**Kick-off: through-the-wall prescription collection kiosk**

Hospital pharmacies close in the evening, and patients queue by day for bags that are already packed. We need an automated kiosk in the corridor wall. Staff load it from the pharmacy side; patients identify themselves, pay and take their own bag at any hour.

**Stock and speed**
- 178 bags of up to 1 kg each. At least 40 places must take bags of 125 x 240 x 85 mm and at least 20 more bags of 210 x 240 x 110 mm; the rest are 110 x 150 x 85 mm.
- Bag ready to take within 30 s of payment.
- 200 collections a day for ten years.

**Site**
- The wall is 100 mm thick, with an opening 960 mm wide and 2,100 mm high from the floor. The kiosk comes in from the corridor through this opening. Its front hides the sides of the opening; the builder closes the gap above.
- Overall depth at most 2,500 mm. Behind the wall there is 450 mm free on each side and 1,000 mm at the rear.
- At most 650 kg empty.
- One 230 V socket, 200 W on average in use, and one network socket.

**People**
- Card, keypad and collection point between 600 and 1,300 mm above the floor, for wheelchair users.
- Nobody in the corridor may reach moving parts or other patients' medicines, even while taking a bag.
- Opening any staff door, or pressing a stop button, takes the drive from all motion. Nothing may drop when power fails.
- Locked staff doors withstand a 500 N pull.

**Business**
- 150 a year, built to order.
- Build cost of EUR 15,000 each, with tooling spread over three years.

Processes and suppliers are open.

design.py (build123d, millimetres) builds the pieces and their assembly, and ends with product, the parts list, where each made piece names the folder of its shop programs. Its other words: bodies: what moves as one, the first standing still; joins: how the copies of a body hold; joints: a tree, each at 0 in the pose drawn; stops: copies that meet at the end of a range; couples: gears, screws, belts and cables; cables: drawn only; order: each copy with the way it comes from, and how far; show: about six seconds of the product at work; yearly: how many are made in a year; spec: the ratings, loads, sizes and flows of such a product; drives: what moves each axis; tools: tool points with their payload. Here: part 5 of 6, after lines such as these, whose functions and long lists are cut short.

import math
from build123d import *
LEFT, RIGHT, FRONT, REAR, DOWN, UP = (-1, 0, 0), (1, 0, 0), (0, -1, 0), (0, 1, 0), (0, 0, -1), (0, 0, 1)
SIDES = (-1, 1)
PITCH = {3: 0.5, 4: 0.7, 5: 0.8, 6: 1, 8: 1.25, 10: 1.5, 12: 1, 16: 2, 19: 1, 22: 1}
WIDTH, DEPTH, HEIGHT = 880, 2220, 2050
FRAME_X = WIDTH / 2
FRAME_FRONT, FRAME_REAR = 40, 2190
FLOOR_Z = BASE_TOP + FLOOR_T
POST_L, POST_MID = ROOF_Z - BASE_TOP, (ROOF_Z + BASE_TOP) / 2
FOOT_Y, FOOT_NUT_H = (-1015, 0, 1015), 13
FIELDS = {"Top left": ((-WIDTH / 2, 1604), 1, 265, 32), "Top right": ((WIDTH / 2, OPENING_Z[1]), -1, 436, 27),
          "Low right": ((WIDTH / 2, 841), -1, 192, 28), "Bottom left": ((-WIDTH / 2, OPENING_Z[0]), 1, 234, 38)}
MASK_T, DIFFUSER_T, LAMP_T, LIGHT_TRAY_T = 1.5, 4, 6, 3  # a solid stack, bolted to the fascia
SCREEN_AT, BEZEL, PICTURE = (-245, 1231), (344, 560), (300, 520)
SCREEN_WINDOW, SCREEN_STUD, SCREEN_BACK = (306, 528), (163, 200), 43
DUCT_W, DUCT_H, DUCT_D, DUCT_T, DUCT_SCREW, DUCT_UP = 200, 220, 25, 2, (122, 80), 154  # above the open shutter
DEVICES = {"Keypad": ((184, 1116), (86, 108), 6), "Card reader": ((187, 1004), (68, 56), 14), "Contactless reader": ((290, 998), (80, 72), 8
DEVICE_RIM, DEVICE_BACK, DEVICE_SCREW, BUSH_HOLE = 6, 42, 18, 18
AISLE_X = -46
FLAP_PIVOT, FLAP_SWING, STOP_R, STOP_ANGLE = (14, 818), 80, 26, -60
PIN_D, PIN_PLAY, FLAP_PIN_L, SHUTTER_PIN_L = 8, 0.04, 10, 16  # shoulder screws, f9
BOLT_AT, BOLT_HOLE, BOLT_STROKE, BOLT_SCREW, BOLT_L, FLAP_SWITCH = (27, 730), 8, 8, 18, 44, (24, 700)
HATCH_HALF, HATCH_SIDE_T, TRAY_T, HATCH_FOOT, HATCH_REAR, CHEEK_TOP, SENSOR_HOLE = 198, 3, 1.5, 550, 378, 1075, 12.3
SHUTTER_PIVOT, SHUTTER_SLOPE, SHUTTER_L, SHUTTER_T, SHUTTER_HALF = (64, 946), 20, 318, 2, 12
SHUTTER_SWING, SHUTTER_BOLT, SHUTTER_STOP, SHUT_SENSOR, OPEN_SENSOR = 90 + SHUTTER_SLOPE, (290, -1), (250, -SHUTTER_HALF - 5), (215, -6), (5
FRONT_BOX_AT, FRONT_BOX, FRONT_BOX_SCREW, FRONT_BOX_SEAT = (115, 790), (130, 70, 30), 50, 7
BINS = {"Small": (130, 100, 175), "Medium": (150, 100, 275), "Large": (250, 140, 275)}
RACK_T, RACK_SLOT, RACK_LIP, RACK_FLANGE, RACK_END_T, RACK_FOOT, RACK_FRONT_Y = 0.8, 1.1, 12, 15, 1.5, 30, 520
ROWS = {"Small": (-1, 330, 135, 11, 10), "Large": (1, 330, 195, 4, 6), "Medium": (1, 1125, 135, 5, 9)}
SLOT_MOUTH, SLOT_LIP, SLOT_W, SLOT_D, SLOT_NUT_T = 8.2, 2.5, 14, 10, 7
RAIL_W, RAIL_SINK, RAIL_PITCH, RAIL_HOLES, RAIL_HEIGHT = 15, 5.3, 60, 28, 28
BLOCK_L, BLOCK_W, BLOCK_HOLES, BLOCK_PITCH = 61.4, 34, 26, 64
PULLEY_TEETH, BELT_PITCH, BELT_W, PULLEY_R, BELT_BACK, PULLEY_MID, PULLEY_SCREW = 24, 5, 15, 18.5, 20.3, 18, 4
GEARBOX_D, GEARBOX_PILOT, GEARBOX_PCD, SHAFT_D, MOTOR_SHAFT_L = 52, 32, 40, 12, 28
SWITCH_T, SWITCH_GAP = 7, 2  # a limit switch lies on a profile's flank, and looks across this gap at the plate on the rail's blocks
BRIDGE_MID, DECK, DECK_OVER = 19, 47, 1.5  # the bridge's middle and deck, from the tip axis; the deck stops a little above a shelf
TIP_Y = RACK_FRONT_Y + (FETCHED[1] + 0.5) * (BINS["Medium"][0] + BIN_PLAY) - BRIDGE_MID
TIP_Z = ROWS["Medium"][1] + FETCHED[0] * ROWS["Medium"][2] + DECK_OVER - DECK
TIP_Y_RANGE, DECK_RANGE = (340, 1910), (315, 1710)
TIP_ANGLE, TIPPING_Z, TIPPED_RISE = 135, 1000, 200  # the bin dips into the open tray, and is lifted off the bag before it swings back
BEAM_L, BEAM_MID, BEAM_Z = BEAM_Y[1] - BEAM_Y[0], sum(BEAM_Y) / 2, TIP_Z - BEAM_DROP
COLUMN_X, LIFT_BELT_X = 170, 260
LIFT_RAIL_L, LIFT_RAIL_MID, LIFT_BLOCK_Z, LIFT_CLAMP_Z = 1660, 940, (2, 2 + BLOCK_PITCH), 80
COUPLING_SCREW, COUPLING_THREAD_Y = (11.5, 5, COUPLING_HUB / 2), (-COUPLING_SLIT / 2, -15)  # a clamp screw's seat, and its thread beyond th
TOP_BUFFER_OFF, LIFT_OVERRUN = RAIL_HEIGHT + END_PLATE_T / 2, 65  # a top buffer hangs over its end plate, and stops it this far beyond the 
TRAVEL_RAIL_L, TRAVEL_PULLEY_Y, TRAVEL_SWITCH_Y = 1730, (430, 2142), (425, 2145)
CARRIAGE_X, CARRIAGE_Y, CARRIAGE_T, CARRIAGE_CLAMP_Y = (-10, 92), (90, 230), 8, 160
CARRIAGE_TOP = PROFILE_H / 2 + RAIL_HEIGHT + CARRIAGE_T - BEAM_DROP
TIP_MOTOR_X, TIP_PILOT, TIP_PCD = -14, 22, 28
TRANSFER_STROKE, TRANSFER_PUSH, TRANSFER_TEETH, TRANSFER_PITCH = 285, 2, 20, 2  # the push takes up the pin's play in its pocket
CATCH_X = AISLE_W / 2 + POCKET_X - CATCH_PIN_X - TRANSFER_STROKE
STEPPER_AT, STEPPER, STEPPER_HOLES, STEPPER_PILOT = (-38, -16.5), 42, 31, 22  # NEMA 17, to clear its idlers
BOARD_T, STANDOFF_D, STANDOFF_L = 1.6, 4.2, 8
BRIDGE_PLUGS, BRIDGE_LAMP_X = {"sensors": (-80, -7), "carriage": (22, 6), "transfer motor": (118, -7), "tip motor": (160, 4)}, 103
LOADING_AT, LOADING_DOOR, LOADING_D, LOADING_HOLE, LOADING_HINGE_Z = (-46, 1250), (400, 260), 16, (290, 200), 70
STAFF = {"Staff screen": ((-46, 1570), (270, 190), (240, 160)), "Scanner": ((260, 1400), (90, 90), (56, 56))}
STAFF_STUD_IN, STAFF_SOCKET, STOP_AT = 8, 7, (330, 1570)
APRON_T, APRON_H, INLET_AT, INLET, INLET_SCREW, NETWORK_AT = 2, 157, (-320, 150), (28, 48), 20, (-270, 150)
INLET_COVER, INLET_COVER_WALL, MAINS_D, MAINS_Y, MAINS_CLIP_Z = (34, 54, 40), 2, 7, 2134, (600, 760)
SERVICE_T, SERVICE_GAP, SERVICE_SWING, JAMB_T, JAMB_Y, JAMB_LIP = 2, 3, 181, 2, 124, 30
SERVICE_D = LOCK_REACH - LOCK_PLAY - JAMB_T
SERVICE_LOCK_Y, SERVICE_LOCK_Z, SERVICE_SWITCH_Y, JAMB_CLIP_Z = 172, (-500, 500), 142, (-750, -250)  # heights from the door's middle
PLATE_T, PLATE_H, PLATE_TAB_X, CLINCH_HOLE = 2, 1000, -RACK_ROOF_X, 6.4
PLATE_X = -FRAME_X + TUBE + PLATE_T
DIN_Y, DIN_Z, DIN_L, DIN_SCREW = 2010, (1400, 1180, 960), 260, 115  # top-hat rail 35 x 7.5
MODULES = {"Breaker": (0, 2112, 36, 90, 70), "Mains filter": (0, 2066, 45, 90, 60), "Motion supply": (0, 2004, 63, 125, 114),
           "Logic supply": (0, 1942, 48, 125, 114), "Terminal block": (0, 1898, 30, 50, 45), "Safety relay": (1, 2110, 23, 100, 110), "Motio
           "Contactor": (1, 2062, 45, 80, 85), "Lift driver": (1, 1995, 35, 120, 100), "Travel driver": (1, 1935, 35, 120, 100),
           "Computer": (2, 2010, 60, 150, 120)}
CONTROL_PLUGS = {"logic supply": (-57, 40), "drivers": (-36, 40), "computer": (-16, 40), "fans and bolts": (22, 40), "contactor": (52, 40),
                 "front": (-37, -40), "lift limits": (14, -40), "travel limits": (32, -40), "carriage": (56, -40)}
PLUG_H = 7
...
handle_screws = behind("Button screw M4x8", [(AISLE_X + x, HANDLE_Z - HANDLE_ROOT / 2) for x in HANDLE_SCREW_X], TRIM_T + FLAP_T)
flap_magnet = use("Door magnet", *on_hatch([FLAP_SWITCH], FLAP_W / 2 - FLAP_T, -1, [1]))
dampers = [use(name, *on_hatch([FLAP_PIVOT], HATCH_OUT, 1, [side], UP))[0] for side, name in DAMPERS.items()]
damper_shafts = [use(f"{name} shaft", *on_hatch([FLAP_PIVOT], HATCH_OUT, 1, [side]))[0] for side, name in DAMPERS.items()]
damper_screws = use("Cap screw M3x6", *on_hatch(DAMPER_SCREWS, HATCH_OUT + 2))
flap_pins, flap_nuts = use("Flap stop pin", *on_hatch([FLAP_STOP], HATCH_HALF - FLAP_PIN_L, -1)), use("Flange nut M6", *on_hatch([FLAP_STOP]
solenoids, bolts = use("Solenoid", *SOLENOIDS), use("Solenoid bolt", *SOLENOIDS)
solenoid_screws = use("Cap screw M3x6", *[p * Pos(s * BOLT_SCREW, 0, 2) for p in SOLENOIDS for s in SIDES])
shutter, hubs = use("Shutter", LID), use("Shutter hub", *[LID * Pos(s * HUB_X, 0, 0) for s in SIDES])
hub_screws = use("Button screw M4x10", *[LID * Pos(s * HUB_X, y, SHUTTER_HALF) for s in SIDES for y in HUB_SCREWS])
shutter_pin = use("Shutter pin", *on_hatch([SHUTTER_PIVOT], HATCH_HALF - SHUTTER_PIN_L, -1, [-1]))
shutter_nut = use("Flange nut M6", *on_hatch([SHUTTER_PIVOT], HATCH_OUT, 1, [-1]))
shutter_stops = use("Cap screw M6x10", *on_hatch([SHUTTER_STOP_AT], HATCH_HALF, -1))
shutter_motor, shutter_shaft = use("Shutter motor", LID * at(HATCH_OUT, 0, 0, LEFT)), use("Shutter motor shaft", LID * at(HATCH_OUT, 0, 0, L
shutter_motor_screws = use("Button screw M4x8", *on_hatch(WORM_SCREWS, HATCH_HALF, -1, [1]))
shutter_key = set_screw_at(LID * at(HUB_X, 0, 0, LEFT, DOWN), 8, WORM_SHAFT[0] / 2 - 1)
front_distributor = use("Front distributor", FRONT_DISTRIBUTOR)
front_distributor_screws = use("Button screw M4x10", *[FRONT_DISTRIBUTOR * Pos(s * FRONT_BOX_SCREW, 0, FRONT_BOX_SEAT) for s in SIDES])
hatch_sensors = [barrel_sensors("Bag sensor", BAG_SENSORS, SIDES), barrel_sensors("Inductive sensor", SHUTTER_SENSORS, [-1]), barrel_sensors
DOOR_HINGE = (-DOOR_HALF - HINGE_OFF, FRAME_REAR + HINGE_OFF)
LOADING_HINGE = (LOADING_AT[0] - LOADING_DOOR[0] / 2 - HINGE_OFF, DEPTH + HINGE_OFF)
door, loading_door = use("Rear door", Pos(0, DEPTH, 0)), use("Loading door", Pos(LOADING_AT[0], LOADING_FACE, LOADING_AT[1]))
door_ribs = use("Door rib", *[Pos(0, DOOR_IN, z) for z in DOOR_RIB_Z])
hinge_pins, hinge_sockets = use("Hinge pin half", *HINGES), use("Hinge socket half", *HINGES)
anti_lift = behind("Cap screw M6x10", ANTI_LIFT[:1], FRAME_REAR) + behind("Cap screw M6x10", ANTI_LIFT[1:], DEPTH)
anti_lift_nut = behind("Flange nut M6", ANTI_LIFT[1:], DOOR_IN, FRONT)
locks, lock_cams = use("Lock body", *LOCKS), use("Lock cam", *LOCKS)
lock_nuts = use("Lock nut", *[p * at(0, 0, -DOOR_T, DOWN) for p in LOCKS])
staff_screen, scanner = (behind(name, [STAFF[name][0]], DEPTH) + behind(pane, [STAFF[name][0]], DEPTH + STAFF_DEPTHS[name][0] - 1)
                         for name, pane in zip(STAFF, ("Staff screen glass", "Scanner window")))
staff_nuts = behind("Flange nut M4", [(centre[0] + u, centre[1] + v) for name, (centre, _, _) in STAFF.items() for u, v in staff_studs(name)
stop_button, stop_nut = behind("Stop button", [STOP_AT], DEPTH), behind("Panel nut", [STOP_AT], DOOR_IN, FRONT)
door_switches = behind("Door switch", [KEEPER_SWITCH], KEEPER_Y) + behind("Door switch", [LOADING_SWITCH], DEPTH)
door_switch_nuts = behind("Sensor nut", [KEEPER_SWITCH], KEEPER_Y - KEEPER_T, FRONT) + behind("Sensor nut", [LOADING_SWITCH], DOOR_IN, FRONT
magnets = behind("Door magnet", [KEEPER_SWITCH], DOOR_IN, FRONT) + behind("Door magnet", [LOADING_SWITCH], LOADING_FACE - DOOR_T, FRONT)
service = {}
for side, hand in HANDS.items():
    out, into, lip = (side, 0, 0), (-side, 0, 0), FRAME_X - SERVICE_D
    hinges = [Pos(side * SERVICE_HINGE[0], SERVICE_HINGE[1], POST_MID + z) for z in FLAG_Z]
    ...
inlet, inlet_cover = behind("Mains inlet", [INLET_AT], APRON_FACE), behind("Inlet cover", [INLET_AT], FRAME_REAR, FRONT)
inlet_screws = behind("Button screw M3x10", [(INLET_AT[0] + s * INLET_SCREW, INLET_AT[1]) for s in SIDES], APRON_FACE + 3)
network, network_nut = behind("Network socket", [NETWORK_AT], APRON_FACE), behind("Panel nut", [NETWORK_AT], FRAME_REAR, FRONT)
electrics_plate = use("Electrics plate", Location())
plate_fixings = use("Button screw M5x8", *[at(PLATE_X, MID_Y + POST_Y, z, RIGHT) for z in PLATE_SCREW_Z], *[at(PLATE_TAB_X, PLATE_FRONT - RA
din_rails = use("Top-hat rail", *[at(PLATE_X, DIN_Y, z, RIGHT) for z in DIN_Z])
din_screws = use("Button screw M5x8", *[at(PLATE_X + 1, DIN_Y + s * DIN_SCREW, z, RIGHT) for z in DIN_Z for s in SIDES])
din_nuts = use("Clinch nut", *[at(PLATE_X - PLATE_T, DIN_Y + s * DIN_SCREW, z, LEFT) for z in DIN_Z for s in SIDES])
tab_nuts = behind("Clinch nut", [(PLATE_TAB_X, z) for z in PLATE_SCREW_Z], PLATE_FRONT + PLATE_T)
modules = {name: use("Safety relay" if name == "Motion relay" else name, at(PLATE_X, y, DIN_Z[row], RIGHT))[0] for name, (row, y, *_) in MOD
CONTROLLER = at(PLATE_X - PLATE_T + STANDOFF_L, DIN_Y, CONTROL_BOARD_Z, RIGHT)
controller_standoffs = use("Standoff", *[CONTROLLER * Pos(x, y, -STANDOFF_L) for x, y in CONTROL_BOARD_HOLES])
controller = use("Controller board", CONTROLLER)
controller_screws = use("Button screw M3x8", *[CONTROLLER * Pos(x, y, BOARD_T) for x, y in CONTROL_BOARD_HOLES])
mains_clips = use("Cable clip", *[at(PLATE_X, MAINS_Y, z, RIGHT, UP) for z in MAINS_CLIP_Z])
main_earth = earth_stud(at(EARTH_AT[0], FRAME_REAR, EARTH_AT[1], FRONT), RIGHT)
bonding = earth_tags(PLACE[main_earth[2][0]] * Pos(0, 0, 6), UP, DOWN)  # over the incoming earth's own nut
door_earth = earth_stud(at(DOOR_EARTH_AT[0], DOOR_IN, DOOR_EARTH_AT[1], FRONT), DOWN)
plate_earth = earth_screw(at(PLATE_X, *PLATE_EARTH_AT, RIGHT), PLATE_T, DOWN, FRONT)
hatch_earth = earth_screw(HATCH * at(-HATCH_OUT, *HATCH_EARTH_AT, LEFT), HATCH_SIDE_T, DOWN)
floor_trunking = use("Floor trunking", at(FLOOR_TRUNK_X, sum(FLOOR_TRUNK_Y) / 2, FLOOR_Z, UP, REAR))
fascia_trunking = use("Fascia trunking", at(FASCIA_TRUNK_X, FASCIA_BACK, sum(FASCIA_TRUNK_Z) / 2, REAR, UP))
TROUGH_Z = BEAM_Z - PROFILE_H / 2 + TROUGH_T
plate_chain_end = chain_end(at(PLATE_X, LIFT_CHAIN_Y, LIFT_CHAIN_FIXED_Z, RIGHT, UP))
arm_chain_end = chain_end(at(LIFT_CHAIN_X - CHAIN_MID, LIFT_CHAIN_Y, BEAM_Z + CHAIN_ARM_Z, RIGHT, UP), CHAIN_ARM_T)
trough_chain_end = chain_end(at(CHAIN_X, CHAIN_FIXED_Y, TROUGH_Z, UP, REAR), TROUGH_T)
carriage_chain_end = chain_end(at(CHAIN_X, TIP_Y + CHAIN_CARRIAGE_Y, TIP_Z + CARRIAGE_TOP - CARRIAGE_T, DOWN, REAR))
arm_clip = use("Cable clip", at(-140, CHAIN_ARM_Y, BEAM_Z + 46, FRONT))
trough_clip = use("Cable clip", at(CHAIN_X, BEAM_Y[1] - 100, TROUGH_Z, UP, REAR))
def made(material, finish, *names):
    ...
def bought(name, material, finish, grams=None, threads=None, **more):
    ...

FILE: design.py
def thread(d, start, end, male=False):
    return {"male": male, "d": d, "pitch": PITCH[d], "from": list(start), "to": list(end)}


def tapped(d, points, z0, z1, male=False):
    """Threads along z."""
    return [thread(d, (x, y, z0), (x, y, z1), male) for x, y in points]


CENTRE = [(0, 0)]
STANDARD = {"Cap": "ISO4762", "Button": "ISO7380", "Countersunk": "ISO10642", "Set": "ISO4026"}
RAL_9002, FRAME_GREY, ZINC = "#c9c8bf paint", "#4b4e52 paint", "zinc steel"
LIFT_DRIVE = "brushless gear motor 24 V 125 W, planetary 15:1, with encoder and spring-applied brake 1 N m"
TRAVEL_DRIVE = "brushless gear motor 24 V 60 W, planetary 10:1, with encoder"
TIP_DRIVE = "brushed gear motor with encoder and spring-applied brake, planetary, 36 mm, 150 long, 24 V, 60 rpm, 3 N m, holds 4 N m"
TRANSFER_DRIVE = "hybrid stepper motor with encoder, NEMA 17 flange, 34 long, 24 V 1.2 A, 0.26 N m"
SHUTTER_DRIVE = "worm gear motor 58 x 40, self-locking, 24 V 0.6 A, 10 rpm, 3.5 N m"
DAMPER, RIGHT_DAMPER = (f"rotary vane damper 16 mm, one-way, {hand}, 0.7 N m, with flange" for hand in ("anticlockwise", "clockwise"))  # seen on the shaft's end
BOLT = "solenoid bolt 24 V 6 W, 8 mm stroke, shot by its spring, with two monitoring contacts"
LIFT_GUIDE, TRAVEL_GUIDE = (f"profile rail and two carriages 15, standard, {length} long, 11.4 kN" for length in (LIFT_RAIL_L, TRAVEL_RAIL_L))
COUPLING_UNIT = "Oldham coupling 38 x 40, clamp hubs, bores 12, acetal disc, 28 N m, for 2.5 mm of offset and 3 degrees"
PILLOW_UNIT = "cast pillow block with ball bearing and set screw, shaft 12"
BLOCK_THREADS = tapped(4, four(BLOCK_HOLES / 2, BLOCK_HOLES / 2), RAIL_HEIGHT, RAIL_HEIGHT - 5)
DEVICE_THREADS = tapped(4, [(s * DEVICE_SCREW, 0) for s in SIDES], -DEVICE_BACK, 8 - DEVICE_BACK)
BARREL_THREAD = tapped(12, CENTRE, 0, -26, True)

pieces = {
    **made("mild steel S235", FRAME_GREY, "Base rail", "Base cross member", "Corner post", "Hinge post", "Lock post", "Door post", "Middle post", "Roof rail", "Roof cross member",
           "Floor", "Fascia rail", "Door jamb", "Keeper", "Apron"),
    **made("steel DC01", RAL_9002, "Side skin", "Roof skin", "Service door", "Rear door", "Door rib", "Loading door"),
    **made("galvanised steel DX51D", ZINC, *[f"{rack} {end} end" for rack in RACKS.values() for end in ("front", "rear")],
           *[f"{size} {kind}" for size in BINS for kind in ("shelf", "partition")]),
    **made("ABS", "black plastic", *[f"{size} bin" for size in BINS]),
    **made("stainless steel 304", "brushed stainless steel", "Surround", "Kick panel", "Left hatch side", "Right hatch side", "Tray floor", "Tray roof", "Carriage cover", "Catch"),
    **made("stainless steel 304", RAL_9002, "Fascia", *[f"{field} light frame" for field in lights]),
    **made("stainless steel 304", "#6f7375 paint", *[f"{field} mask" for field in FIELDS]),
    **made("stainless steel 304", "#57534f paint", "Flap", "Blanking plate"),
    **made("stainless steel 304", "black paint", "Screen bezel"),
    **made("stainless steel 304", "#056b22 paint", "Service panel"),
    **made("acrylic", "white plastic", *[f"{field} diffuser" for field in lights]),
    **made("aluminium 5052-H32", "aluminium", "Chain trough", "Bridge front", "Bridge rear", "Shutter"),
    **made("galvanised steel DX51D", ZINC, "Screen duct", "Terminal cradle", "Electrics plate", "Chain arm", *[f"{field} light tray" for field in lights]),
    **made("mild steel S235", ZINC, "Column bracket", "Idler plate", "Jack block", "Lift motor bracket", "Travel motor bracket", "Belt bracket", "Shutter hub"),
    **made("aluminium 6063-T6", "anodised aluminium", "Lift column", "Rail beam", "Chain beam", "Flap handle"),
    **made("aluminium 6061-T6", "aluminium", "End plate", "Carriage plate", "Carriage arm", "Bearing hanger", "Motor hanger", "Catch link"),
    **made("free-cutting steel 11SMnPb30", ZINC, "Lift idler spacer", "Travel idler spacer"),
    **made("steel C45", "ground steel", "Cross shaft", "Pivot shaft"),
    **made("acetal (POM)", "#1f9a62 plastic", "Bin guide"),
    **made("FR4", "#1d7a3a plastic", "Bridge board", "Controller board"),
    **made("aluminium 6061-T6", "aluminium", "Buffer block"),

    **{name: {"bought": f"{STANDARD[name.split()[0]]} {name.split()[-1]}"} for name in AT if name.split()[0] in STANDARD and " screw M" in name},
    **{f"Weld stud M{d}x{l}": bought(f"weld stud M{d} x {l}, ISO 13918 PT, stainless", "stainless steel 304", "stainless steel", threads=tapped(d, CENTRE, 1, l, True))
       for d, l in ((4, 12), (4, 20), (6, 16))},
    **{f"Flange nut M{d}": bought(f"serrated flange nut M{d}, DIN 6923, A2", "stainless steel 304", "stainless steel", threads=tapped(d, CENTRE, 0, h)) for d, h in ((4, 4.5), (6, 6))},
    **{f"Slot nut M{d}": bought(f"T-slot nut, slot 8, M{d}", "steel", ZINC, threads=tapped(d, CENTRE, -SLOT_LIP, -SLOT_LIP - SLOT_NUT_T)) for d in (6, 8)},
    "Nyloc nut M8": {"bought": "ISO7040 M8"}, "Thin nut M4": {"bought": "ISO4035 M4"},
    "Tapping screw": {"bought": "TAPPING 2.9x9.5"},
    "Standoff": {"bought": "STANDOFF M3x8"}, "Clinch nut": {"bought": "CLINCH M5"}, "Catch pin": {"bought": "ISO2338 5x14"}, "Door magnet": {"bought": "MAGNET 20x3"},
    **{name: bought(f"shoulder screw 8 x {l}, M6, ISO 7379, stainless", "stainless steel 304", "stainless steel", threads=tapped(6, CENTRE, -l, -l - 11, True))
       for name, l in (("Flap stop pin", FLAP_PIN_L), ("Shutter pin", SHUTTER_PIN_L))},
    **{f"{name} rivet": bought(f"blind rivet 3.2 x 6, ISO 15979, zinc-plated steel, set in {grip:g} of sheet", "mild steel", ZINC, set=True)
       for name, grip in (("Shelf", RACK_END_T + RACK_T), ("Partition", 2 * RACK_T))},
    "Earth stud": bought("earth weld stud M6 x 20 with contact flange and paint cap", "mild steel S235", "nickel", threads=tapped(6, CENTRE, EARTH_FLANGE, 20, True)),
    **{f"Weld nut M{d}": bought(f"weld nut M{d}, DIN 929", "mild steel S235", FRAME_GREY, threads=tapped(d, CENTRE, 0, h)) for d, h in ((6, 5), (10, 8), (16, FOOT_NUT_H))},
    "Levelling foot": bought("levelling foot M16, 60 mm, 10 kN", "steel", ZINC, threads=tapped(16, CENTRE, 20, 85, True)),
    "Sensor nut": bought("thin nut M12 x 1 for a sensor", "brass", "nickel", threads=tapped(12, CENTRE, 0, 4)),
    "Panel nut": bought("panel nut M22 x 1", "PA6", "black plastic", threads=tapped(22, CENTRE, 0, 5)),
    "Lock nut": bought("cam lock's fixing nut M19 x 1", "steel", ZINC, threads=tapped(19, CENTRE, 0, 3.5)),
    "Kick panel spacer": bought("spacer 16 x 8.5 x 3", "stainless steel 304", "stainless steel"),
    "Light spacer": bought("spacer 9 x 4.3 x 6", "aluminium 6061", "aluminium"),
    "Rack shim": bought("stack of shim washers 15 x 5.3, chosen to fill the gap", "steel", ZINC),
    "Shim ring": bought("shim ring 15 x 18 x 2", "steel", "steel"),
    "Lift rail": bought(LIFT_GUIDE, "bearing steel", "ground steel", 2400), "Lift block": bought(LIFT_GUIDE, "bearing steel", "ground steel", 180, BLOCK_THREADS),
    "Travel rail": bought(TRAVEL_GUIDE, "bearing steel", "ground steel", 2500), "Travel block": bought(TRAVEL_GUIDE, "bearing steel", "ground steel", 180, BLOCK_THREADS),
    "Timing pulley": bought("timing pulley HTD 5M, 24 teeth, 15 mm belt, bore 12", "aluminium 6061", "aluminium", 59,
                            [thread(5, (6, 0, PULLEY_SCREW), (13.5, 0, PULLEY_SCREW)), thread(5, (0, 6, PULLEY_SCREW), (0, 13.5, PULLEY_SCREW))]),
    "Idler sleeve": bought("belt idler HTD 5M, 37 mm, on sealed ball bearings, bore 8", "steel", "steel", 26),
    "Idler wheel": bought("belt idler HTD 5M, 37 mm, on sealed ball bearings, bore 8", "aluminium 6061", "aluminium", 60),
    "Lift belt": bought("timing belt HTD 5M, 15 wide, steel cords, cut to 3555", "rubber", "black rubber", 210, flexible=True),
    "Travel belt": bought("timing belt HTD 5M, 15 wide, steel cords, cut to 3545", "TPU", "white plastic", 210, flexible=True),
    "Transfer belt": bought("timing belt round-tooth 2 mm, 6 wide, cut to 800", "rubber", "black rubber", 6, flexible=True),
    "Belt clamp": bought("toothed clamp plate for timing belt HTD 5M, 15 wide", "aluminium 6061", "aluminium", 27),
    "Small belt clamp": bought("toothed clamp plate for timing belt 2 mm, 6 wide", "aluminium 6061", "aluminium", 2),
    "Small pulley": bought("timing pulley GT2, 20 teeth, 6 mm belt, bore 5", "aluminium 6061", "aluminium", 6, [thread(3, (2.5, 0, 3.7), (8, 0, 3.7))]),
    "Small idler stud": bought("belt idler 12 mm, on ball bearings, with M4 stud", "steel", "steel", 4, tapped(4, CENTRE, 0, -6, True)),
    "Small idler wheel": bought("belt idler 12 mm, on ball bearings, with M4 stud", "aluminium 6061", "aluminium", 4),
    "Coupling": bought(COUPLING_UNIT, "aluminium 7075", "anodised aluminium", 35,
                       [thread(5, *[(COUPLING_SCREW[0], y, COUPLING_SCREW[2]) for y in COUPLING_THREAD_Y])]),
    "Coupling disc": bought(COUPLING_UNIT, "acetal (POM)", "black plastic", 15),
    "Pillow block": bought(PILLOW_UNIT, "cast iron", "green paint", 560),
    "Pillow block ring": bought(PILLOW_UNIT, "bearing steel", "steel", 110, [thread(5, (6, 0, 15.5), (14, 0, 15.5))]),
    "Tip bearing inner ring": bought("flanged ball bearing F6802-2RS, 15 x 24 x 5", "bearing steel", "steel", 3),
    "Tip bearing outer ring": bought("flanged ball bearing F6802-2RS, 15 x 24 x 5", "bearing steel", "steel", 5),
    "Lift motor": bought(LIFT_DRIVE, "steel", "black paint", 2500, tapped(5, circle_of(GEARBOX_PCD), 0, -10)), "Lift motor shaft": bought(LIFT_DRIVE, "steel", "steel", 40),
    "Travel motor": bought(TRAVEL_DRIVE, "steel", "black paint", 1300, tapped(5, circle_of(GEARBOX_PCD), 0, -10)), "Travel motor shaft": bought(TRAVEL_DRIVE, "steel", "steel", 40),
    "Tip motor": bought(TIP_DRIVE, "steel", "steel", 630, tapped(3, circle_of(TIP_PCD, 0), 0, -7)), "Tip motor shaft": bought(TIP_DRIVE, "steel", "steel", 12),
    "Transfer motor": bought(TRANSFER_DRIVE, "steel", "aluminium", 235, tapped(3, four(STEPPER_HOLES / 2, STEPPER_HOLES / 2), 0, -4.5)),
    "Transfer motor shaft": bought(TRANSFER_DRIVE, "steel", "steel", 5),
    "Shutter motor": bought(SHUTTER_DRIVE, "zinc", ZINC, 370, tapped(4, WORM_THREADS, 0, -6)), "Shutter motor shaft": bought(SHUTTER_DRIVE, "steel", "steel", 19),
    "Solenoid": bought(BOLT, "steel", ZINC, 130), "Solenoid bolt": bought(BOLT, "steel", "steel", 8),
    "Flap damper": bought(DAMPER, "zinc", ZINC, 28), "Flap damper shaft": bought(DAMPER, "steel", "steel", 15),
    "Right flap damper": bought(RIGHT_DAMPER, "zinc", ZINC, 28), "Right flap damper shaft": bought(RIGHT_DAMPER, "steel", "steel", 15),
    "Lift buffer": bought("rubber buffer 30 x 30, M6", "rubber", "black rubber", 32, tapped(6, CENTRE, 0, -8, True)),
    "Tip buffer": bought("rubber buffer 8 x 4, M3", "rubber", "black rubber", 1, tapped(3, CENTRE, 0, -5, True)),
    "Small buffer": bought("rubber buffer 16 x 20, M4", "rubber", "black rubber", 7, tapped(4, CENTRE, 0, -6, True)),
    "Limit switch": bought("inductive limit switch 24 V, 4 mm on all metals, with T-slot clip", "PA6", "yellow plastic", 15),
    "Bag sensor": bought("through-beam photoelectric sensor M12, 24 V, sender or receiver", "brass", "nickel", 18, BARREL_THREAD),
    "Bin sensor": bought("miniature photoelectric sensor with background suppression, 24 V, 30 mm", "PBT-GF30", "black plastic", 5),
    "Inductive sensor": bought("inductive sensor M12, 24 V, 4 mm on all metals", "brass", "nickel", 18, BARREL_THREAD),
    "Door switch": bought("two-channel magnetic safety switch M12, 24 V", "PA6", "red plastic", 8, BARREL_THREAD),
    "Carriage distributor": bought("passive distribution box 24 V 4 A with lamps", "PA6", "black plastic", 90),
    "Distributor lamps": bought("passive distribution box 24 V 4 A with lamps", "PC", "orange plastic"),
    "Front distributor": bought("passive distribution box 24 V 6 A, eighteen sockets", "PA6 V0", "black plastic", 180),
    "Floor trunking": bought("self-adhesive cable trunking 40 x 25", "PVC", "grey plastic"),
    "Fascia trunking": bought("self-adhesive cable trunking 25 x 25", "PVC", "grey plastic"),
    "Cable clip": bought("self-adhesive cable clamp with tie", "PA6", "black plastic"),
    "Chain end": bought("end bracket for an energy chain 26 x 15", "PA6", "black plastic"),
    "Cable bush": bought("push-in cable bush, bore 15, for an 18 mm hole", "PA6", "black plastic"),
    "Earth tag": bought("crimped earth tag for M6, 2.5 mm2", "copper", "tin"),
    **{f"{field} LED sheet": bought(f"edge-lit LED sheet 24 V {watts} W, white, 6 thick, self-adhesive, cut to the {field.lower()} field", "acrylic", "white plastic")
       for field, watts in zip(lights, (4, 10, 2, 3, 2))},
    "Touchscreen": bought("open-frame touchscreen 24 inch, 24 V 35 W, toughened glass", "steel", ZINC, 5200,
                          [thread(4, (x, SCREEN_BACK, z), (x, SCREEN_BACK - 8, z)) for x, z in four(*DUCT_SCREW, (0, DUCT_UP))]),
    "Touchscreen glass": bought("open-frame touchscreen 24 inch, 24 V 35 W, toughened glass", "glass", "#0b98fa plastic", 990),
    "Fan": bought("fan 80 x 25, 24 V 2 W", "PBT-GF30", "black plastic", 80),
    "Keypad": bought("unattended PIN pad with display, 24 V 3 W", "zinc", "black paint", 550, DEVICE_THREADS),
    "Keypad keys": bought("unattended PIN pad with display, 24 V 3 W", "stainless steel 304", "#77787a paint"),
    "Keypad display": bought("unattended PIN pad with display, 24 V 3 W", "glass", "#a595f0 plastic"),
    "Card reader": bought("unattended chip card reader, 24 V 2 W", "PC", "#5f6d6c plastic", 220, DEVICE_THREADS),
    "Card reader lamp": bought("unattended chip card reader, 24 V 2 W", "PC", "#35d08a plastic"),
    "Contactless reader": bought("contactless card reader, 24 V 3 W", "PC", "black plastic", 200, DEVICE_THREADS),
    "Contactless pad": bought("contactless card reader, 24 V 3 W", "PC", "#9a9594 plastic"),
    "Staff screen": bought("panel touchscreen 10 inch, 24 V 8 W", "aluminium", "black paint", 950, tapped(4, staff_studs("Staff screen"), 0, -10, True)),
    "Staff screen glass": bought("panel touchscreen 10 inch, 24 V 8 W", "glass", "#0b98fa plastic"),
    "Scanner": bought("panel barcode scanner, 5 V 2 W", "ABS", "black plastic", 160, tapped(4, staff_studs("Scanner"), 0, -10, True)),
    "Scanner window": bought("panel barcode scanner, 5 V 2 W", "glass", "#7a1515 plastic"),
    "Stop button": bought("emergency stop button 22 mm, two break contacts, 24 V", "PA6", "red plastic", 50, tapped(22, CENTRE, 0, -14, True)),
    **{f"Hinge {half} half": bought("lift-off hinge for welding, 100 x 12", "mild steel S235", paint) for half, paint in (("pin", FRAME_GREY), ("socket", RAL_9002))},
    **{f"{hand} flag hinge {half} half": bought(f"lift-off flag hinge for welding, 80 x 50, {hand.lower()} hand", "mild steel S235", paint)
       for hand in HANDS.values() for half, paint in (("pin", FRAME_GREY), ("socket", RAL_9002))},
    "Lock body": bought("cam lock 19 mm with key", "zinc", "chrome", None, tapped(19, CENTRE, 0, -16, True)), "Lock cam": bought("cam lock 19 mm with key", "steel", "chrome"),
    "Mains inlet": bought("IEC appliance inlet C14 with two-pole switch and fuse, 10 A 250 V", "PA6 V0", "black plastic", 35),
    "Inlet cover": bought("terminal cover with cord grip for an IEC inlet", "PA6 V0", "black plastic", 20, tapped(3, [(s * INLET_SCREW, 0) for s in SIDES], 0, 4)),
    "Network socket": bought("RJ45 panel coupler, 22 mm", "PA6", "black plastic", 15, tapped(22, CENTRE, 0, -25, True)),
    "Top-hat rail": bought("top-hat rail 35 x 7.5, EN 60715, 260 long", "steel", ZINC),
    "Breaker": bought("residual-current breaker 230 V 6 A 30 mA, rail clip", "PC V0", "white plastic", 220),
    "Mains filter": bought("mains filter 250 V 6 A, rail clip", "steel", "nickel", 260),
    "Motion supply": bought("enclosed power supply 100-240 V to 24 V 10 A, 15 A peak, rail clip", "aluminium", "aluminium", 1000),
    "Logic supply": bought("enclosed power supply 100-240 V to 24 V 7.5 A, rail clip", "aluminium", "aluminium", 620),
    "Terminal block": bought("terminal block 20 A with a fuse for each way, rail clip", "PA6 V0", "grey plastic", 60),
    "Safety relay": bought("two-channel safety relay 24 V, three safety contacts 4 A, rail clip", "PC V0", "yellow plastic", 200),
    "Contactor": bought("two-pole contactor 24 V coil, 20 A DC, rail clip", "PA6 V0", "dark grey plastic", 360),
    "Lift driver": bought("brushless servo driver 24 V 8 A, 16 A peak, with separate logic supply, two-channel safe torque off, safe brake output and braking resistor, rail clip",
                          "aluminium", "#27466e paint", 380),
    "Travel driver": bought("brushless servo driver 24 V 4 A, 8 A peak, with separate logic supply and two-channel safe torque off, rail clip", "aluminium", "#27466e paint", 380),
    "Computer": bought("fanless industrial computer 24 V 20 W, rail clip", "aluminium", "dark grey paint", 1100),
}

front_end, rear_end = lift_ends[-1], lift_ends[1]


def both_ends(*keys):
    return [name for end in lift_ends.values() for key in keys for name in flat(end[key])]


def flat(names):
    return [names] if isinstance(names, str) else [name for item in names for name in flat(item)]

def joined(first, second, how):
    return [[a, b, how] for a in flat(first) for b in flat(second)]


def paired(first, second, how):
    return [[a, b, how] for a, b in zip(first, second)]


# Frame and hinges: MIG fillets. Hatch and light frames: TIG stitches. Studs: capacitor discharge. The racks are riveted, and keep their zinc.
# LED sheets, trunking and clips stick by their own backing.
joins = [
    *joined(base_rails, base_members, "weld"), *joined(base_rails + floor_nuts, floor, "weld"), *joined(roof_rails, roof_members, "weld"),
    *[j for k in (0, 1) for j in joined(posts[2 * k:2 * k + 2] + [middle_posts[k], door_posts[k], jambs[k]], [base_rails[k], roof_rails[k]], "weld")
      + joined(base_rails[k], foot_nuts[3 * k:3 * k + 3], "weld")],
    *paired(fascia_rails, posts[::2], "weld"), *joined(keeper, posts[3], "weld"), *joined(apron, posts[1::2] + main_earth[0], "weld"),
    *paired(jambs, posts[::2], "weld"), *resting,
    *[j for s, post, jamb in zip(service.values(), door_posts, jambs)
      for j in joined(post, s["pins"], "weld") + joined(s["door"], s["sockets"], "weld") + joined(s["door"], s["magnet"], "glue") + joined(jamb, s["clips"], "glue")],
    *joined(surround, surround_studs, "weld"), *joined(kick_panel, kick_studs, "weld"), *joined(bezel, bezel_studs, "weld"), *joined(panel, panel_studs, "weld"),
    *joined(blank, blank_studs, "weld"),
    *[j for light in lights.values() for j in joined(light["frame"], fascia + light["studs"], "weld") + joined(light["tray"], light["lamp"], "glue") + joined(light["tray"], light["bush"], "press")],
    *joined(hatch_sides, hatch_sheets, "weld"), *joined(fascia, hatch_sheets, "weld"),
    *joined(floor, floor_trunking, "glue"), *joined(fascia, fascia_trunking, "glue"), *joined(chain_arm, arm_clip, "glue"), *joined(trough, trough_clip, "glue"),
    *joined(electrics_plate, mains_clips, "glue"),
    [*staff_screen, "glue"], [*scanner, "glue"],  # as sold
    *joined(posts[1], hinge_pins[:3], "weld"), *joined(door, hinge_sockets[:3] + hinge_pins[3:] + door_ribs + door_earth[0], "weld"),
    *joined(loading_door, hinge_sockets[3:], "weld"),
    *paired(magnets + flap_magnet, door + loading_door + flap, "glue"),
    *joined(electrics_plate, controller_standoffs + din_nuts + tab_nuts, "press"), *joined(cradle, cable_bushes, "press"),
    *joined(bridge_rear, bridge_standoffs, "press"), *joined(catch, catch_pins, "press"),
    *paired(hangers, outer_rings, "press"), *joined(pivot, inner_rings, "glue"),  # a slip fit, with retaining compound
    *paired(coupling, lift_motor_shaft + cross_shaft, "clamp"),
    *[[modules[name], din_rails[row], "clamp"] for name, (row, *_) in MODULES.items()],
    *joined(rear_end["column"], lift_switches, "clamp"), *joined(rail_beam, travel_switches, "clamp"),
]

SERVICE_DOORS = {side: f"{hand.lower()} service door" for side, hand in HANDS.items()}
SERVICE_LOCKS = {side: [f"{height} {hand.lower()} lock" for height in ("lower", "upper")] for side, hand in HANDS.items()}
bodies = {
    "cabinet": base_rails[:1],
    "beam": flat([both_ends("blocks", "plate", "grip", "block_screws", "beam_screws"), rail_beam, chain_beam, trough, trough_nuts, trough_screws, travel_rail, travel_rail_screws,
                  travel_buffers, travel_switches, travel_idler_nut, travel_spacer, travel_sleeve, travel_axle, travel_motor, travel_motor_bracket, travel_motor_screws,
                  travel_bracket_screws, travel_belt, chain_arm, arm_chain_end, trough_chain_end, arm_clip, trough_clip]),
    "carriage": flat([travel_blocks, carriage_plate, carriage_screws, travel_grip, arm, arm_screws, distributor, cover, cover_screws, pivot, pivot_screws, pivot_key, shims,
                      inner_rings, tip_motor_shaft, level_stop, tip_buffer, carriage_chain_end]),
    "bridge": flat([outer_rings, hangers, motor_hanger, tip_motor, tip_motor_screws, bridge_front, bridge_rear, side_screws, guides, guide_screws, transfer_motor, transfer_screws,
                    small_studs, small_nuts, transfer_stops, transfer_belt, bridge_standoffs, bridge_board, bridge_board_screws, bin_sensors, bin_sensor_screws]),
    "catch": flat([catch, link, catch_pins, link_screws, small_clamp, small_clamp_screws, fetched_bin]),
    "lift shaft": flat([cross_shaft, coupling, coupling_disc, coupling_screws, lift_motor_shaft, pillow_rings, ring_screws, both_ends("pulley")]),
    "front lift idler": front_end["wheel"], "rear lift idler": rear_end["wheel"],
    "travel pulley": flat([travel_motor_shaft, travel_pulley, travel_pulley_screws]), "travel idler": travel_wheel,
    "transfer pulley": flat([transfer_shaft, small_pulley, small_pulley_screw]),
    **{f"transfer idler {k + 1}": [wheel] for k, wheel in enumerate(small_wheels)},
    "shutter": flat([shutter, hubs, hub_screws, shutter_shaft, shutter_key]), "left shutter bolt": bolts[1:2], "right shutter bolt": bolts[2:],
    "flap": flat([flap, handle, handle_screws, flap_magnet, damper_shafts]), "flap bolt": bolts[:1],
    "rear door": flat([door, door_ribs, hinge_sockets[:3], hinge_pins[3:], locks[0], lock_nuts[0], staff_screen, scanner, staff_nuts, stop_button, stop_nut, door_switches[1],
                       door_switch_nuts[1], magnets[0], door_earth, anti_lift[1], anti_lift_nut]),
    "rear lock": lock_cams[:1],
    "loading door": flat([loading_door, hinge_sockets[3:], locks[1], lock_nuts[1], magnets[1]]), "loading lock": lock_cams[1:],
    **{SERVICE_DOORS[side]: flat([s[key] for key in ("door", "sockets", "locks", "lock_nuts", "magnet")]) for side, s in service.items()},
    **{lock: [cam] for side, s in service.items() for lock, cam in zip(SERVICE_LOCKS[side], s["cams"])},
}


def spot(copy):
    return tuple(PLACE[flat(copy)[0]].position)


def joint(name, kind, on, where, axis, span=None, moves=None, **more):
    return {"name": name, "type": kind, "on": on, "moves": moves or name, "at": list(where), "axis": list(axis), **({"range": list(span)} if span else {}), **more}


AT_HATCH = {"travel": TIP_Y_RANGE[0] - TIP_Y, "lift": TIPPING_Z - TIP_Z}
UNBOLTED = {"left shutter bolt": BOLT_STROKE, "right shutter bolt": BOLT_STROKE}
TRANSFER_RANGE = (-2 * CATCH_X - TRANSFER_STROKE - TRANSFER_PUSH, TRANSFER_STROKE + TRANSFER_PUSH)
# The ranges are each axis's own. The controller lets the carriage out in front of the racks only above the tray, with the shutter shut or
# fully open; it passes a pin under a racked bin's rib only with the lift 10 lower, and leaves a bay only when both end sensors of the
# bridge are clear; it draws the flap's bolt only when both of the shutter's are shot
joints = [
    joint("lift", "slide", "cabinet", (COLUMN_X, BEAM_MID, BEAM_Z), UP, [z - DECK - TIP_Z for z in DECK_RANGE], "beam"),
    joint("travel", "slide", "beam", spot(travel_blocks), REAR, [y - TIP_Y for y in TIP_Y_RANGE], "carriage"),
    joint("tip", "hinge", "carriage", spot(arm), RIGHT, (0, TIP_ANGLE), "bridge", after={**UNBOLTED, "shutter": SHUTTER_SWING, **AT_HATCH}),
    joint("transfer", "slide", "bridge", spot(catch), RIGHT, TRANSFER_RANGE, "catch"),
    joint("lift shaft", "hinge", "cabinet", spot(pillow_rings), REAR),
    joint("front lift idler", "hinge", "cabinet", spot(front_end["wheel"]), REAR),
    joint("rear lift idler", "hinge", "cabinet", spot(rear_end["wheel"]), REAR),
    joint("travel pulley", "hinge", "beam", spot(travel_pulley), RIGHT),
    joint("travel idler", "hinge", "beam", spot(travel_wheel), RIGHT),
    joint("transfer pulley", "hinge", "bridge", spot(small_pulley), REAR),
    *[joint(f"transfer idler {k + 1}", "hinge", "bridge", spot(wheel), REAR) for k, wheel in enumerate(small_wheels)],
    *[joint(name, "slide", "cabinet", spot(bolt), way, (0, BOLT_STROKE)) for name, bolt, way in zip(("flap bolt", *UNBOLTED), bolts, (LEFT, LEFT, RIGHT))],
    joint("shutter", "hinge", "cabinet", (AISLE_X, *SHUTTER_PIVOT), RIGHT, (0, SHUTTER_SWING), after=UNBOLTED),
    joint("flap", "hinge", "cabinet", (AISLE_X, *FLAP_PIVOT), LEFT, (0, FLAP_SWING), after={"flap bolt": BOLT_STROKE}, holds_by="hand"),
    joint("rear door", "hinge", "cabinet", (*DOOR_HINGE, DOOR_MID), UP, (0, 180), after={"rear lock": 90}, holds_by="hand"),
    joint("rear lock", "hinge", "rear door", spot(locks[0]), REAR, (0, 90)),
    joint("loading door", "hinge", "rear door", (*LOADING_HINGE, LOADING_AT[1]), UP, (0, 180), after={"loading lock": 90}, holds_by="hand"),
    joint("loading lock", "hinge", "loading door", spot(locks[1]), REAR, (0, 90)),
    *[joint(SERVICE_DOORS[side], "hinge", "cabinet", spot(s["pins"][1]), (0, 0, side), (0, SERVICE_SWING), after=dict.fromkeys(SERVICE_LOCKS[side], 90), holds_by="hand")
      for side, s in service.items()],
    *[joint(lock, "hinge", SERVICE_DOORS[side], spot(cam), (side, 0, 0), (0, 90)) for side, s in service.items() for lock, cam in zip(SERVICE_LOCKS[side], s["cams"])],
]


def belted(follows, drive, follower, driver, belt, **more):
    return {"follows": follows, "drive": drive, "between": [flat(follower)[0], flat(driver)[0]], "belt": belt[0], **more}


DEGREES_A_MM = 360 / (PULLEY_TEETH * BELT_PITCH)
# Each belt is cut from the roll and threaded, and then both its ends are gripped in the slide's clamp.
couples = [
    belted("lift shaft", "lift", front_end["pulley"], front_end["grip"][1], front_end["belt"], ratio=DEGREES_A_MM),
    belted("front lift idler", "lift shaft", front_end["wheel"], front_end["pulley"], front_end["belt"]),
    belted("rear lift idler", "lift shaft", rear_end["wheel"], rear_end["pulley"], rear_end["belt"]),
    belted("travel pulley", "travel", travel_pulley, travel_grip[1], travel_belt, ratio=-DEGREES_A_MM),
    belted("travel idler", "travel pulley", travel_wheel, travel_pulley, travel_belt),
    belted("transfer pulley", "transfer", small_pulley, small_clamp, transfer_belt, ratio=360 / (TRANSFER_TEETH * TRANSFER_PITCH)),
    *[belted(f"transfer idler {k + 1}", "transfer pulley", wheel, small_pulley, transfer_belt, crossed=k > 1) for k, wheel in enumerate(small_wheels)],
]


def put(names, way=None, travel=100, **more):
    return [{"put": flat(names), **({"from": list(way), "travel": travel} if way else {}), **more}]


def fit(*names, travel=45):
    """Screws, nuts and the like: each comes along its own axis."""
    ways = {}
    for name in flat(names):
        ways.setdefault(tuple(round(v, 3) for v in PLACE[name].z_axis.direction), []).append(name)
    return [step for way, same in ways.items() for step in put(same, way, travel)]


def built(name, *steps, way=None, travel=100, **more):
    """A group that is built aside, and then put in."""
    return [{"group": name, "steps": [step for some in steps for step in some]}, *put(f"@{name}", way, travel, **more)]


def down_the_aisle(sideways, lift=0):
    return [[0, 0, lift]] * (lift > 0) + [[sideways, 0, 0], [0, -DEPTH - 100, 0]]


def from_the_aisle(names, sideways):
    """A screw inside a rack comes along the aisle, then sideways, and then along its own axis."""
    return [step for name in flat(names) for step in put(name, path=[[round(30 * v) for v in PLACE[name].z_axis.direction], *down_the_aisle(sideways)])]


def rack_steps(side):
    sizes = [size for size in ROWS if ROWS[size][0] == side]
    return (built(RACKS[side].lower(), put(rack_ends[side][0]), put([shelves[size] for size in sizes], (-side, 0, 0), 300), put(rack_ends[side][1], REAR), fit(shelf_rivets[side]),
                  put([partitions[size] for size in sizes], (side, 0, 0), 300), fit([partition_rivets[size] for size in sizes]), path=down_the_aisle(-side * 280))
            + put(rack_shims[side], (-side, 0, 0)) + from_the_aisle(rack_fixings[side], -side * 270))


def column_steps(end):
    e, out, into = lift_ends[end], (0, end, 0), (0, -end, 0)
    switches = put(lift_switches[0], DOWN, 120) + put(lift_switches[1], UP, 400) if end > 0 else []
    return (built("rear column" if end > 0 else "front column", put(e["column"]), switches, put(e["slot_nuts"][0], DOWN, 60), put(e["slot_nuts"][1:], UP, 280),
                  put([e["rail"], e["blocks"]], out), put(e["rail_screws"], out, 45, aside={block: [0, 0, -60] for block in e["blocks"]}),
                  put(e["buffer_block"], out), fit(e["buffer_screws"], travel=70), fit(e["buffer"]), put(e["brackets"][0], LEFT), fit(e["bracket_screws"][0]),
                  built(f"{e['jack'][0].lower()} with screws", put(e["jack"]), fit(e["jack_screws"]), way=into), put(e["idler_plate"], into), fit(e["plate_screws"]),
                  put(e["spacer"], out), put([e["sleeve"], e["wheel"]], out), fit(e["axle"], travel=120), fit(e["axle_nut"]), path=down_the_aisle(-200))
            + put(e["brackets"][1], path=[[0, 0, -60], [-200, 0, 0], [0, -DEPTH - 100, 0]]) + fit(e["bracket_screws"][1], e["foot_screws"]))


def end_plate_steps(end):
    e = lift_ends[end]
    return built("rear end plate" if end > 0 else "front end plate", put(e["plate"]), put(e["grip"][0], (0, -end, 0)), fit(e["grip"][3]), put(e["grip"][1], RIGHT), fit(e["grip"][2]),
                 fit(e["grip"][4], travel_buffers[end > 0]), way=(0, end, 0), travel=500) + fit(e["block_screws"])

def light_steps(field):
    light = lights[field]
    return ([step for sheet in light["mask"] + light["diffuser"] for step in put(sheet, REAR)] + fit(light["spacers"])
            + built(f"{field.lower()} lamp", put(light["tray"]), put(light["lamp"], FRONT), put(light["bush"], REAR), way=REAR) + fit(light["nuts"]))


def from_the_tray(*names):
    """What goes into the hatch's sides from inside comes down through the open top."""
    return [step for name in flat(names) for step in put(name, path=[[35 * round(PLACE[name].z_axis.direction.X), 0, 0], [0, 100, 100], [0, 0, 500]])]


def over_the_apron(*names):
    return [step for name in flat(names) for step in put(name, path=[[0, -30, 0], [0, 0, 100], [0, 150, 0]])]


def studded(name, plate, studs, way=FRONT):
    return built(name, put(plate), fit(studs), way=way)


def one_by_one(*names):
    return [step for name in flat(names) for step in fit(name)]


def hung(hinge, angle=90, away=(0, 200, 0)):
    """A door goes on its pins while it stands open."""
    return {"turn": {"at": [*hinge, 0], "axis": list(UP), "angle": angle}, "path": [[0, 0, 25], list(away)]}


def under_the_roof(names, *first):
    """The locks' cams go in from inside, before the roof is on."""
    return [step for name in flat(names) for step in put(name, path=[list(first), [0, 0, HEIGHT]])]


def service_steps(side):
    s, out = service[side], (side, 0, 0)
    return (fit(s["switch"]) + fit(s["switch_nut"], s["clips"])
            + built(SERVICE_DOORS[side], put(s["door"]), put(s["sockets"], out), fit(s["locks"]), fit(s["lock_nuts"], s["magnet"]),
                    **hung(spot(s["pins"])[:2], side * 90, (side * 200, 0, 0)))
            + under_the_roof(s["cams"], -side * 60, 0, 0))


# Set screws, and the tapped-in screws of all that moves, go in with thread locker.
# The columns are tightened last in their slots, with the beam run to each end, and the belt brackets with the beam level.
# The coupling's hub on the gearbox is clamped last, with feelers beside the disc to keep its end float.
# In service no skin comes off: the rear door opens on the electrics, the travel drive and the aisle,
# and the service doors on the lift drive, the hatch and the back of the front.
order = [
    *put(base_rails[0]), *put(base_members, RIGHT), *put(base_rails[1], RIGHT), *fit(foot_nuts), *built("floor with nuts", put(floor), fit(floor_nuts), way=UP),
    *put(posts + middle_posts + door_posts, UP), *put(jambs, UP), *put(roof_rails, UP),
    *put(roof_members, UP), *put(fascia_rails, FRONT), *put(keeper, REAR), *studded("apron", apron, main_earth[0], REAR), *put(hinge_pins[:3], REAR),
    *[step for s in SIDES for step in put(service[s]["pins"], (s, 0, 0))], *put(feet, DOWN),
    *[step for s in SIDES for tier in (0, 1) for step in put(skins[s][tier::2], (s, 0, 0))], *fit(skin_screws),
    *put([pillows, pillow_rings], UP), *fit(pillow_screws),
    *rack_steps(-1), *rack_steps(1), *column_steps(-1), *column_steps(1),
    *put(rear_end["pulley"][0], UP), *put(cross_shaft, FRONT, DEPTH), *put(front_end["pulley"][0], FRONT),
    *fit(ring_screws, front_end["pulley"][1], rear_end["pulley"][1]), *put([coupling, coupling_disc], FRONT), *fit(coupling_screws[1]),
    *built("lift drive", put(lift_motor_bracket), put([lift_motor, lift_motor_shaft], FRONT), fit(lift_motor_screws), way=FRONT, travel=450),
    *fit(motor_foot_screws), *fit(coupling_screws[0]), *fit(lift_buffers), *put(floor_trunking, path=[[0, 0, 10], [0, -DEPTH, 0]]),
    *built("electrics", put(electrics_plate), put(controller_standoffs + din_nuts, LEFT), fit(tab_nuts), put(din_rails, RIGHT), fit(din_screws),
           *[put(modules[name], REAR, 300) for name in sorted(MODULES, key=lambda name: MODULES[name][1])], put(controller, RIGHT), fit(controller_screws),
           one_by_one(plate_earth), fit(mains_clips), path=[[0, 3, 0], [60, 0, 0], [0, 400, 0]]),
    *fit(plate_fixings[:2]), *from_the_aisle(plate_fixings[2:], 300), *put(plate_chain_end[0], path=[[45, 0, 0], [0, 200, 0]]), *fit(plate_chain_end[1]),
    *put(inlet + network, REAR), *over_the_apron(inlet_cover), *fit(inlet_screws, network_nut), *put(door_switches[0], REAR),
    *put(door_switch_nuts[0], path=[[0, -45, 0], [-60, 0, 0], [0, 150, 0]]), *fit(anti_lift[0]), *over_the_apron(main_earth[1:], bonding),
    *put(bins["Small"], path=down_the_aisle(220, 2)), *put([bins["Medium"], bins["Large"]], path=down_the_aisle(-320, 2)),
    *end_plate_steps(-1),
    *built("rail beam", put(rail_beam), put([travel_rail, travel_blocks], UP), put(travel_rail_screws, UP, 45, aside={block: [0, -60, 0] for block in travel_blocks}),
           put([travel_switches[0], travel_idler_nut], FRONT), put(travel_switches[1], REAR), put(travel_spacer, LEFT), put([travel_sleeve, travel_wheel], LEFT), fit(travel_axle, travel=70),
           put(carriage_plate, UP), fit(carriage_screws), put(travel_grip[0], LEFT), fit(travel_grip[3]), put(travel_grip[1], DOWN), fit(travel_grip[2]), fit(travel_grip[4]),
           put(carriage_chain_end[0], DOWN), fit(carriage_chain_end[1]), put(arm, UP), fit(arm_screws, level_stop), fit(tip_buffer, travel=15),
           put(distributor, UP), put(cover, UP), fit(cover_screws), put(pivot, RIGHT, 150), fit(pivot_screws), fit(shims, travel=100),
           *[built(f"{hand} tip bearing", put(hangers[k]), put([inner_rings[k], outer_rings[k]], (-s, 0, 0)), way=(s, 0, 0)) for k, (s, hand) in enumerate(zip(SIDES, ("left", "right")))],
           built("tip drive", put(motor_hanger), put([tip_motor, tip_motor_shaft], LEFT), fit(tip_motor_screws), way=LEFT), fit(pivot_key),
           built("transfer drive", put(bridge_rear), put(bridge_standoffs, FRONT), put([transfer_motor, transfer_shaft], REAR), fit(transfer_screws), put(small_pulley, FRONT),
                 fit(small_pulley_screw), fit(transfer_stops), fit(small_studs, small_wheels), fit(small_nuts), put(guides[1], FRONT), fit(guide_screws[1]), put(bridge_board, REAR),
                 fit(bridge_board_screws), path=[[0, 2, 0], [0, 0, 120]]),
           fit(side_screws[1]),
           built("catch with bin", put(catch), put(catch_pins, UP), put(link, DOWN), fit(link_screws), put(small_clamp, DOWN), fit(small_clamp_screws), put(fetched_bin, UP),
                 way=FRONT, travel=200),
           built("bridge front side", put(bridge_front), put(guides[0], REAR), fit(guide_screws[0]), put(bin_sensors, FRONT), fit(bin_sensor_screws), way=FRONT),
           fit(side_screws[0]), put(transfer_belt, in_place="threaded"),
           way=REAR, travel=1900),
    *built("chain beam", put(chain_beam), put(trough_nuts, REAR, BEAM_L), put(trough, LEFT), fit(trough_screws, trough_clip), one_by_one(trough_chain_end),
           path=[[0, 0, -50], [0, 1900, 0]]),
    *fit(front_end["beam_screws"]), *end_plate_steps(1), *fit(rear_end["beam_screws"]),
    *built("travel drive", put(travel_motor_bracket), put([travel_motor, travel_motor_shaft], LEFT), fit(travel_motor_screws), put(travel_pulley, RIGHT), fit(travel_pulley_screws),
           path=[[-40, 0, 0], [0, 200, 0]]),
    *built("chain arm", put(chain_arm), one_by_one(arm_chain_end, arm_clip), way=REAR),
    *fit(travel_bracket_screws), *put([both_ends("belt"), travel_belt], in_place="threaded"),
    *built("front", put(fascia), put([light["frame"] for light in lights.values()], REAR), fit([light["studs"] for light in lights.values()]),
           built("hatch", put(hatch_sides[0]), put(hatch_sheets, RIGHT), put(hatch_sides[1], RIGHT), way=REAR), put(fascia_trunking, REAR),
           put(screen, path=[[0, 3, 0], [-450, 0, 0]]), studded("bezel", bezel, bezel_studs), fit(screen_nuts), put(duct, REAR), fit(duct_screws), put(fans, REAR), fit(fan_screws),
           put(cradle, RIGHT, 450), studded("service panel", panel, panel_studs), fit(panel_nuts, cable_bushes), put(devices, FRONT), fit(device_screws),
           studded("blanking plate", blank, blank_studs), fit(blank_nuts),
           *[from_the_tray(sensors) + fit(nuts) for sensors, nuts in hatch_sensors], from_the_tray(shutter_stops),
           put(shutter_motor + shutter_shaft, RIGHT), from_the_tray(shutter_motor_screws), put(hubs[1], path=[[-35, 0, 0], [0, 100, 100], [0, 0, 500]]), fit(shutter_key),
           put(hubs[0], path=[[0, 100, 100], [0, 0, 500]]), from_the_tray(shutter_pin), fit(shutter_nut),
           built("flap with handle", put(flap), put(handle, FRONT), fit(handle_screws, flap_magnet), way=FRONT),
           fit(dampers, damper_shafts, travel=30), fit(damper_screws), from_the_tray(flap_pins), fit(flap_nuts),
           fit(shutter, travel=400), fit(hub_screws), fit(solenoids, bolts, front_distributor), fit(solenoid_screws, front_distributor_screws), one_by_one(hatch_earth),
           *[light_steps(field) for field in lights], way=FRONT, travel=450),
    *studded("surround", surround, surround_studs), *built("kick panel", put(kick_panel), fit(kick_studs), fit(kick_spacers), way=FRONT), *fit(trim_nuts),
    *built("doors", put(door), put(door_ribs, FRONT), fit(door_earth[0]), put(hinge_sockets[:3], LEFT), put(hinge_pins[3:], REAR), put(door_switches[1], REAR),
           fit(door_switch_nuts[1]), one_by_one(anti_lift[1], anti_lift_nut),
           built("loading door with hinges", put(loading_door), put(hinge_sockets[3:], LEFT), put(magnets[1], FRONT), **hung(LOADING_HINGE)),
           put(locks, REAR), fit(lock_nuts), put(lock_cams[1], FRONT), put([staff_screen, scanner, stop_button], REAR), fit(staff_nuts, stop_nut), put(magnets[0], FRONT),
           one_by_one(door_earth[1:]), **hung(DOOR_HINGE)),
    *under_the_roof(lock_cams[0], 0, -150, 0), *service_steps(-1), *service_steps(1),
    *put(roof_skins, UP), *fit(roof_screws),
]


def cable(d, *points, finish="black rubber", **legs):
    """A cable through corner points on the cabinet, then on the bodies named; between two bodies it hangs free."""
    through = []
    for body, corners in {"cabinet": points, **legs}.items():
        corners = [Vector(*p) for p in corners]
        ways = [(b - a).normalized() for a, b in zip(corners, corners[1:])]
        marks = [(corners[0], ways[0])] if ways else []
        for corner, before, after in zip(corners[1:], ways, ways[1:]):
            reach = 3 * d * math.tan(math.radians(before.get_angle(after)) / 2)
            marks += [(corner - before * reach, before), (corner + after * reach, after)]
        marks += [(corners[-1], ways[-1])] if ways else []
        through += [[body.replace("_", " "), [round(v, 1) for v in point], [round(v, 3) for v in way]]
                    for k, (point, way) in enumerate(marks) if not k or (point - marks[k - 1][0]).length > 0.5]
    return {"d": d, "finish": finish, "through": through}


def off_plate(off, y, z):
    return (PLATE_X + off, y, z)


def terminal(name, side, off, along=0):
    """A terminal on top of a rail unit (1) or under it (-1)."""
    row, y, _, h, _ = MODULES[name]
    return off_plate(off, y + along, DIN_Z[row] + side * h / 2)


def level(point, z):
    return (*point[:2], z)


def jumper(d, first, second, z, finish="black rubber"):
    return cable(d, first, level(first, z), level(second, z), second, finish=finish)


def from_controller(plug, off):
    """Out of one of the controller board's plugs, to that far from the plate."""
    _, y, z = (CONTROLLER * Pos(*CONTROL_PLUGS[plug])).position
    return [off_plate(STANDOFF_L - PLATE_T + BOARD_T + PLUG_H, y, z), off_plate(off, y, z)]


def to_front(d, start, lane, y, *end, layer=0):
    """Down to the floor, and through the trunking as far as y."""
    x, z = FLOOR_TRUNK_X + lane, FLOOR_Z + CLIP_H + layer
    return cable(d, *start, level(start[-1], z), (x, start[-1][1], z), (x, y, z), *end)


FRONT_BOX_X = AISLE_X - HATCH_OUT - FRONT_BOX[2] / 2


def from_box(side, y, z):
    """Out of the front distributor, up (1) or down (-1) to z."""
    return [(FRONT_BOX_X, y, FRONT_BOX_AT[1] + side * (FRONT_BOX[1] / 2 - 4)), (FRONT_BOX_X, y, z)]


def hatch_lead(d, side, lane, z, to, reach):
    """From the front distributor, round the outside of a hatch side, to what stands that far out from its inner face."""
    x = AISLE_X + side * LEAD_OFF
    return cable(d, *from_box(1 if z > FRONT_BOX_AT[1] else -1, lane, z), (x, lane, z), (x, *to), (AISLE_X + side * (HATCH_HALF + reach), *to), finish=GREY)


def lamp_wires(field, *way):
    """Plus and minus, side by side through the bush, and onto the LED sheet."""
    x, y, z = spot(lights[field]["bush"])
    corners = [*way, (x, way[-1][1], z)]
    return [cable(1.6, *[(a + off, b + off, c) for a, b, c in corners], (x + off, y - LIGHT_TRAY_T, z), finish=finish) for off, finish in ((-0.8, "red plastic"), (0.8, "black plastic"))]


def from_tag(tag, out):
    return [tuple((PLACE[tag] * Pos(TAG_L + x, 0, TAG_BARREL / 2 + 0.1)).position) for x in (0, out)]

def up_the_chain(lane):
    """The lift chain's fixed leg."""
    return [off_plate(CHAIN_MID, LIFT_CHAIN_Y + lane, z) for z in (850, LOOP_Z)]


def down_the_chain(lane, z):
    """The lift chain's moving leg, down to z over the beam's middle."""
    return [(LIFT_CHAIN_X, LIFT_CHAIN_Y + lane, height) for height in (LOOP_Z, BEAM_Z + z)]


def to_the_door(*way):
    """Under the lift's chain, and down into a loop that lets the door swing."""
    x, y, _ = way[-1]
    return [*way, (x, y, 810), (x, FRAME_REAR + 10, 810), (x, FRAME_REAR + 10, DOOR_LOOP_Z)]


def up_the_fascia(k):
    """The left (-1), middle or right (1) pair: between the tray's roof and the screen, and up the trunking."""
    x, y, low, high = FASCIA_TRUNK_X + 7 * k, 16 + 5 * k, 950 + 4 * k, FASCIA_TRUNK_Z[1] + 10
    return [*from_box(1, 92 + 8 * k, low), (FRONT_BOX_X, y, low), (x, y, low), (x, y, high), (x, 48, high + 22)]


def up_the_jamb(side):
    """From the floor through the jamb's clips, and round into the tail of a service door's switch."""
    x, tail = FRAME_X - SERVICE_D - JAMB_T - CLIP_H, FRAME_X - SERVICE_D - BARREL_L
    return [(side * u, SERVICE_SWITCH_Y, z) for u, z in ((x, UPPER_LAYER_Z), (x, POST_MID - 80), (tail - 14, POST_MID - 30), (tail - 14, POST_MID), (tail, POST_MID))]


def from_bridge_board(plug, out):
    return [tuple((BRIDGE_BOARD_AT * Pos(*BRIDGE_PLUGS[plug], BOARD_T + z)).position) for z in (PLUG_H, out)]


def on_carriage(*points):
    return [tuple((TIP * Pos(*p)).position) for p in points]


def socket(name, x=0):
    return (DEVICES[name][0][0] + x, DEVICE_BACK - 6, DEVICES[name][0][1])


def patch(first, second, y):
    return cable(3, first, (first[0], y, first[2]), (second[0], y, second[2]), second)


EARTH, ORANGE, GREY = "#7fae1b plastic", "orange plastic", "grey plastic"
LINK_OFF, CHAIN_SPARE, DOOR_LOOP_Z, UNDER_HATCH = CHAIN_END[0] / 2, 10, 700, HATCH_FOOT - 15
LOOP_Z = BEAM_Z + CHAIN_ARM_Z + LINK_OFF + (DECK_RANGE[1] + LIFT_OVERRUN - DECK - TIP_Z) / 2 + CHAIN_SPARE  # where the lift's chain turns over
LOOP_Y = (TIP_Y_RANGE[0] + TIP_Y) / 2 + CHAIN_CARRIAGE_Y - LINK_OFF - CHAIN_SPARE  # where the carriage's chain turns over
LOWER_RUN, UPPER_RUN, BEHIND_MOTOR = TROUGH_Z + CHAIN_MID, TIP_Z + CARRIAGE_TOP - CARRIAGE_T - CHAIN_MID, CHAIN_ARM_Y - CLIP_H
LEAD_OFF, BARREL_L, COIL_L, COIL_R = 264, 26, HATCH_SIDE_T + BOLT_L, 12.4
SWITCH_X, GRIP_Y = GAP_X[0] + SWITCH_T / 2, FRAME_REAR - INLET_COVER[2] + 12
DOOR_Y, FLOOR_LEAD_Z, SCREEN_SOCKET = DEPTH - STAFF_SOCKET, FLOOR_Z + 2, (SCREEN_BACK - 8, SCREEN_AT[1] - 250)
UPPER_LAYER = 11  # the safety cables lie over the others in the trunking
UPPER_LAYER_Z = FLOOR_Z + CLIP_H + UPPER_LAYER
(STAFF_X, STAFF_Z), (SCANNER_X, SCANNER_Z) = (STAFF[name][0] for name in STAFF)
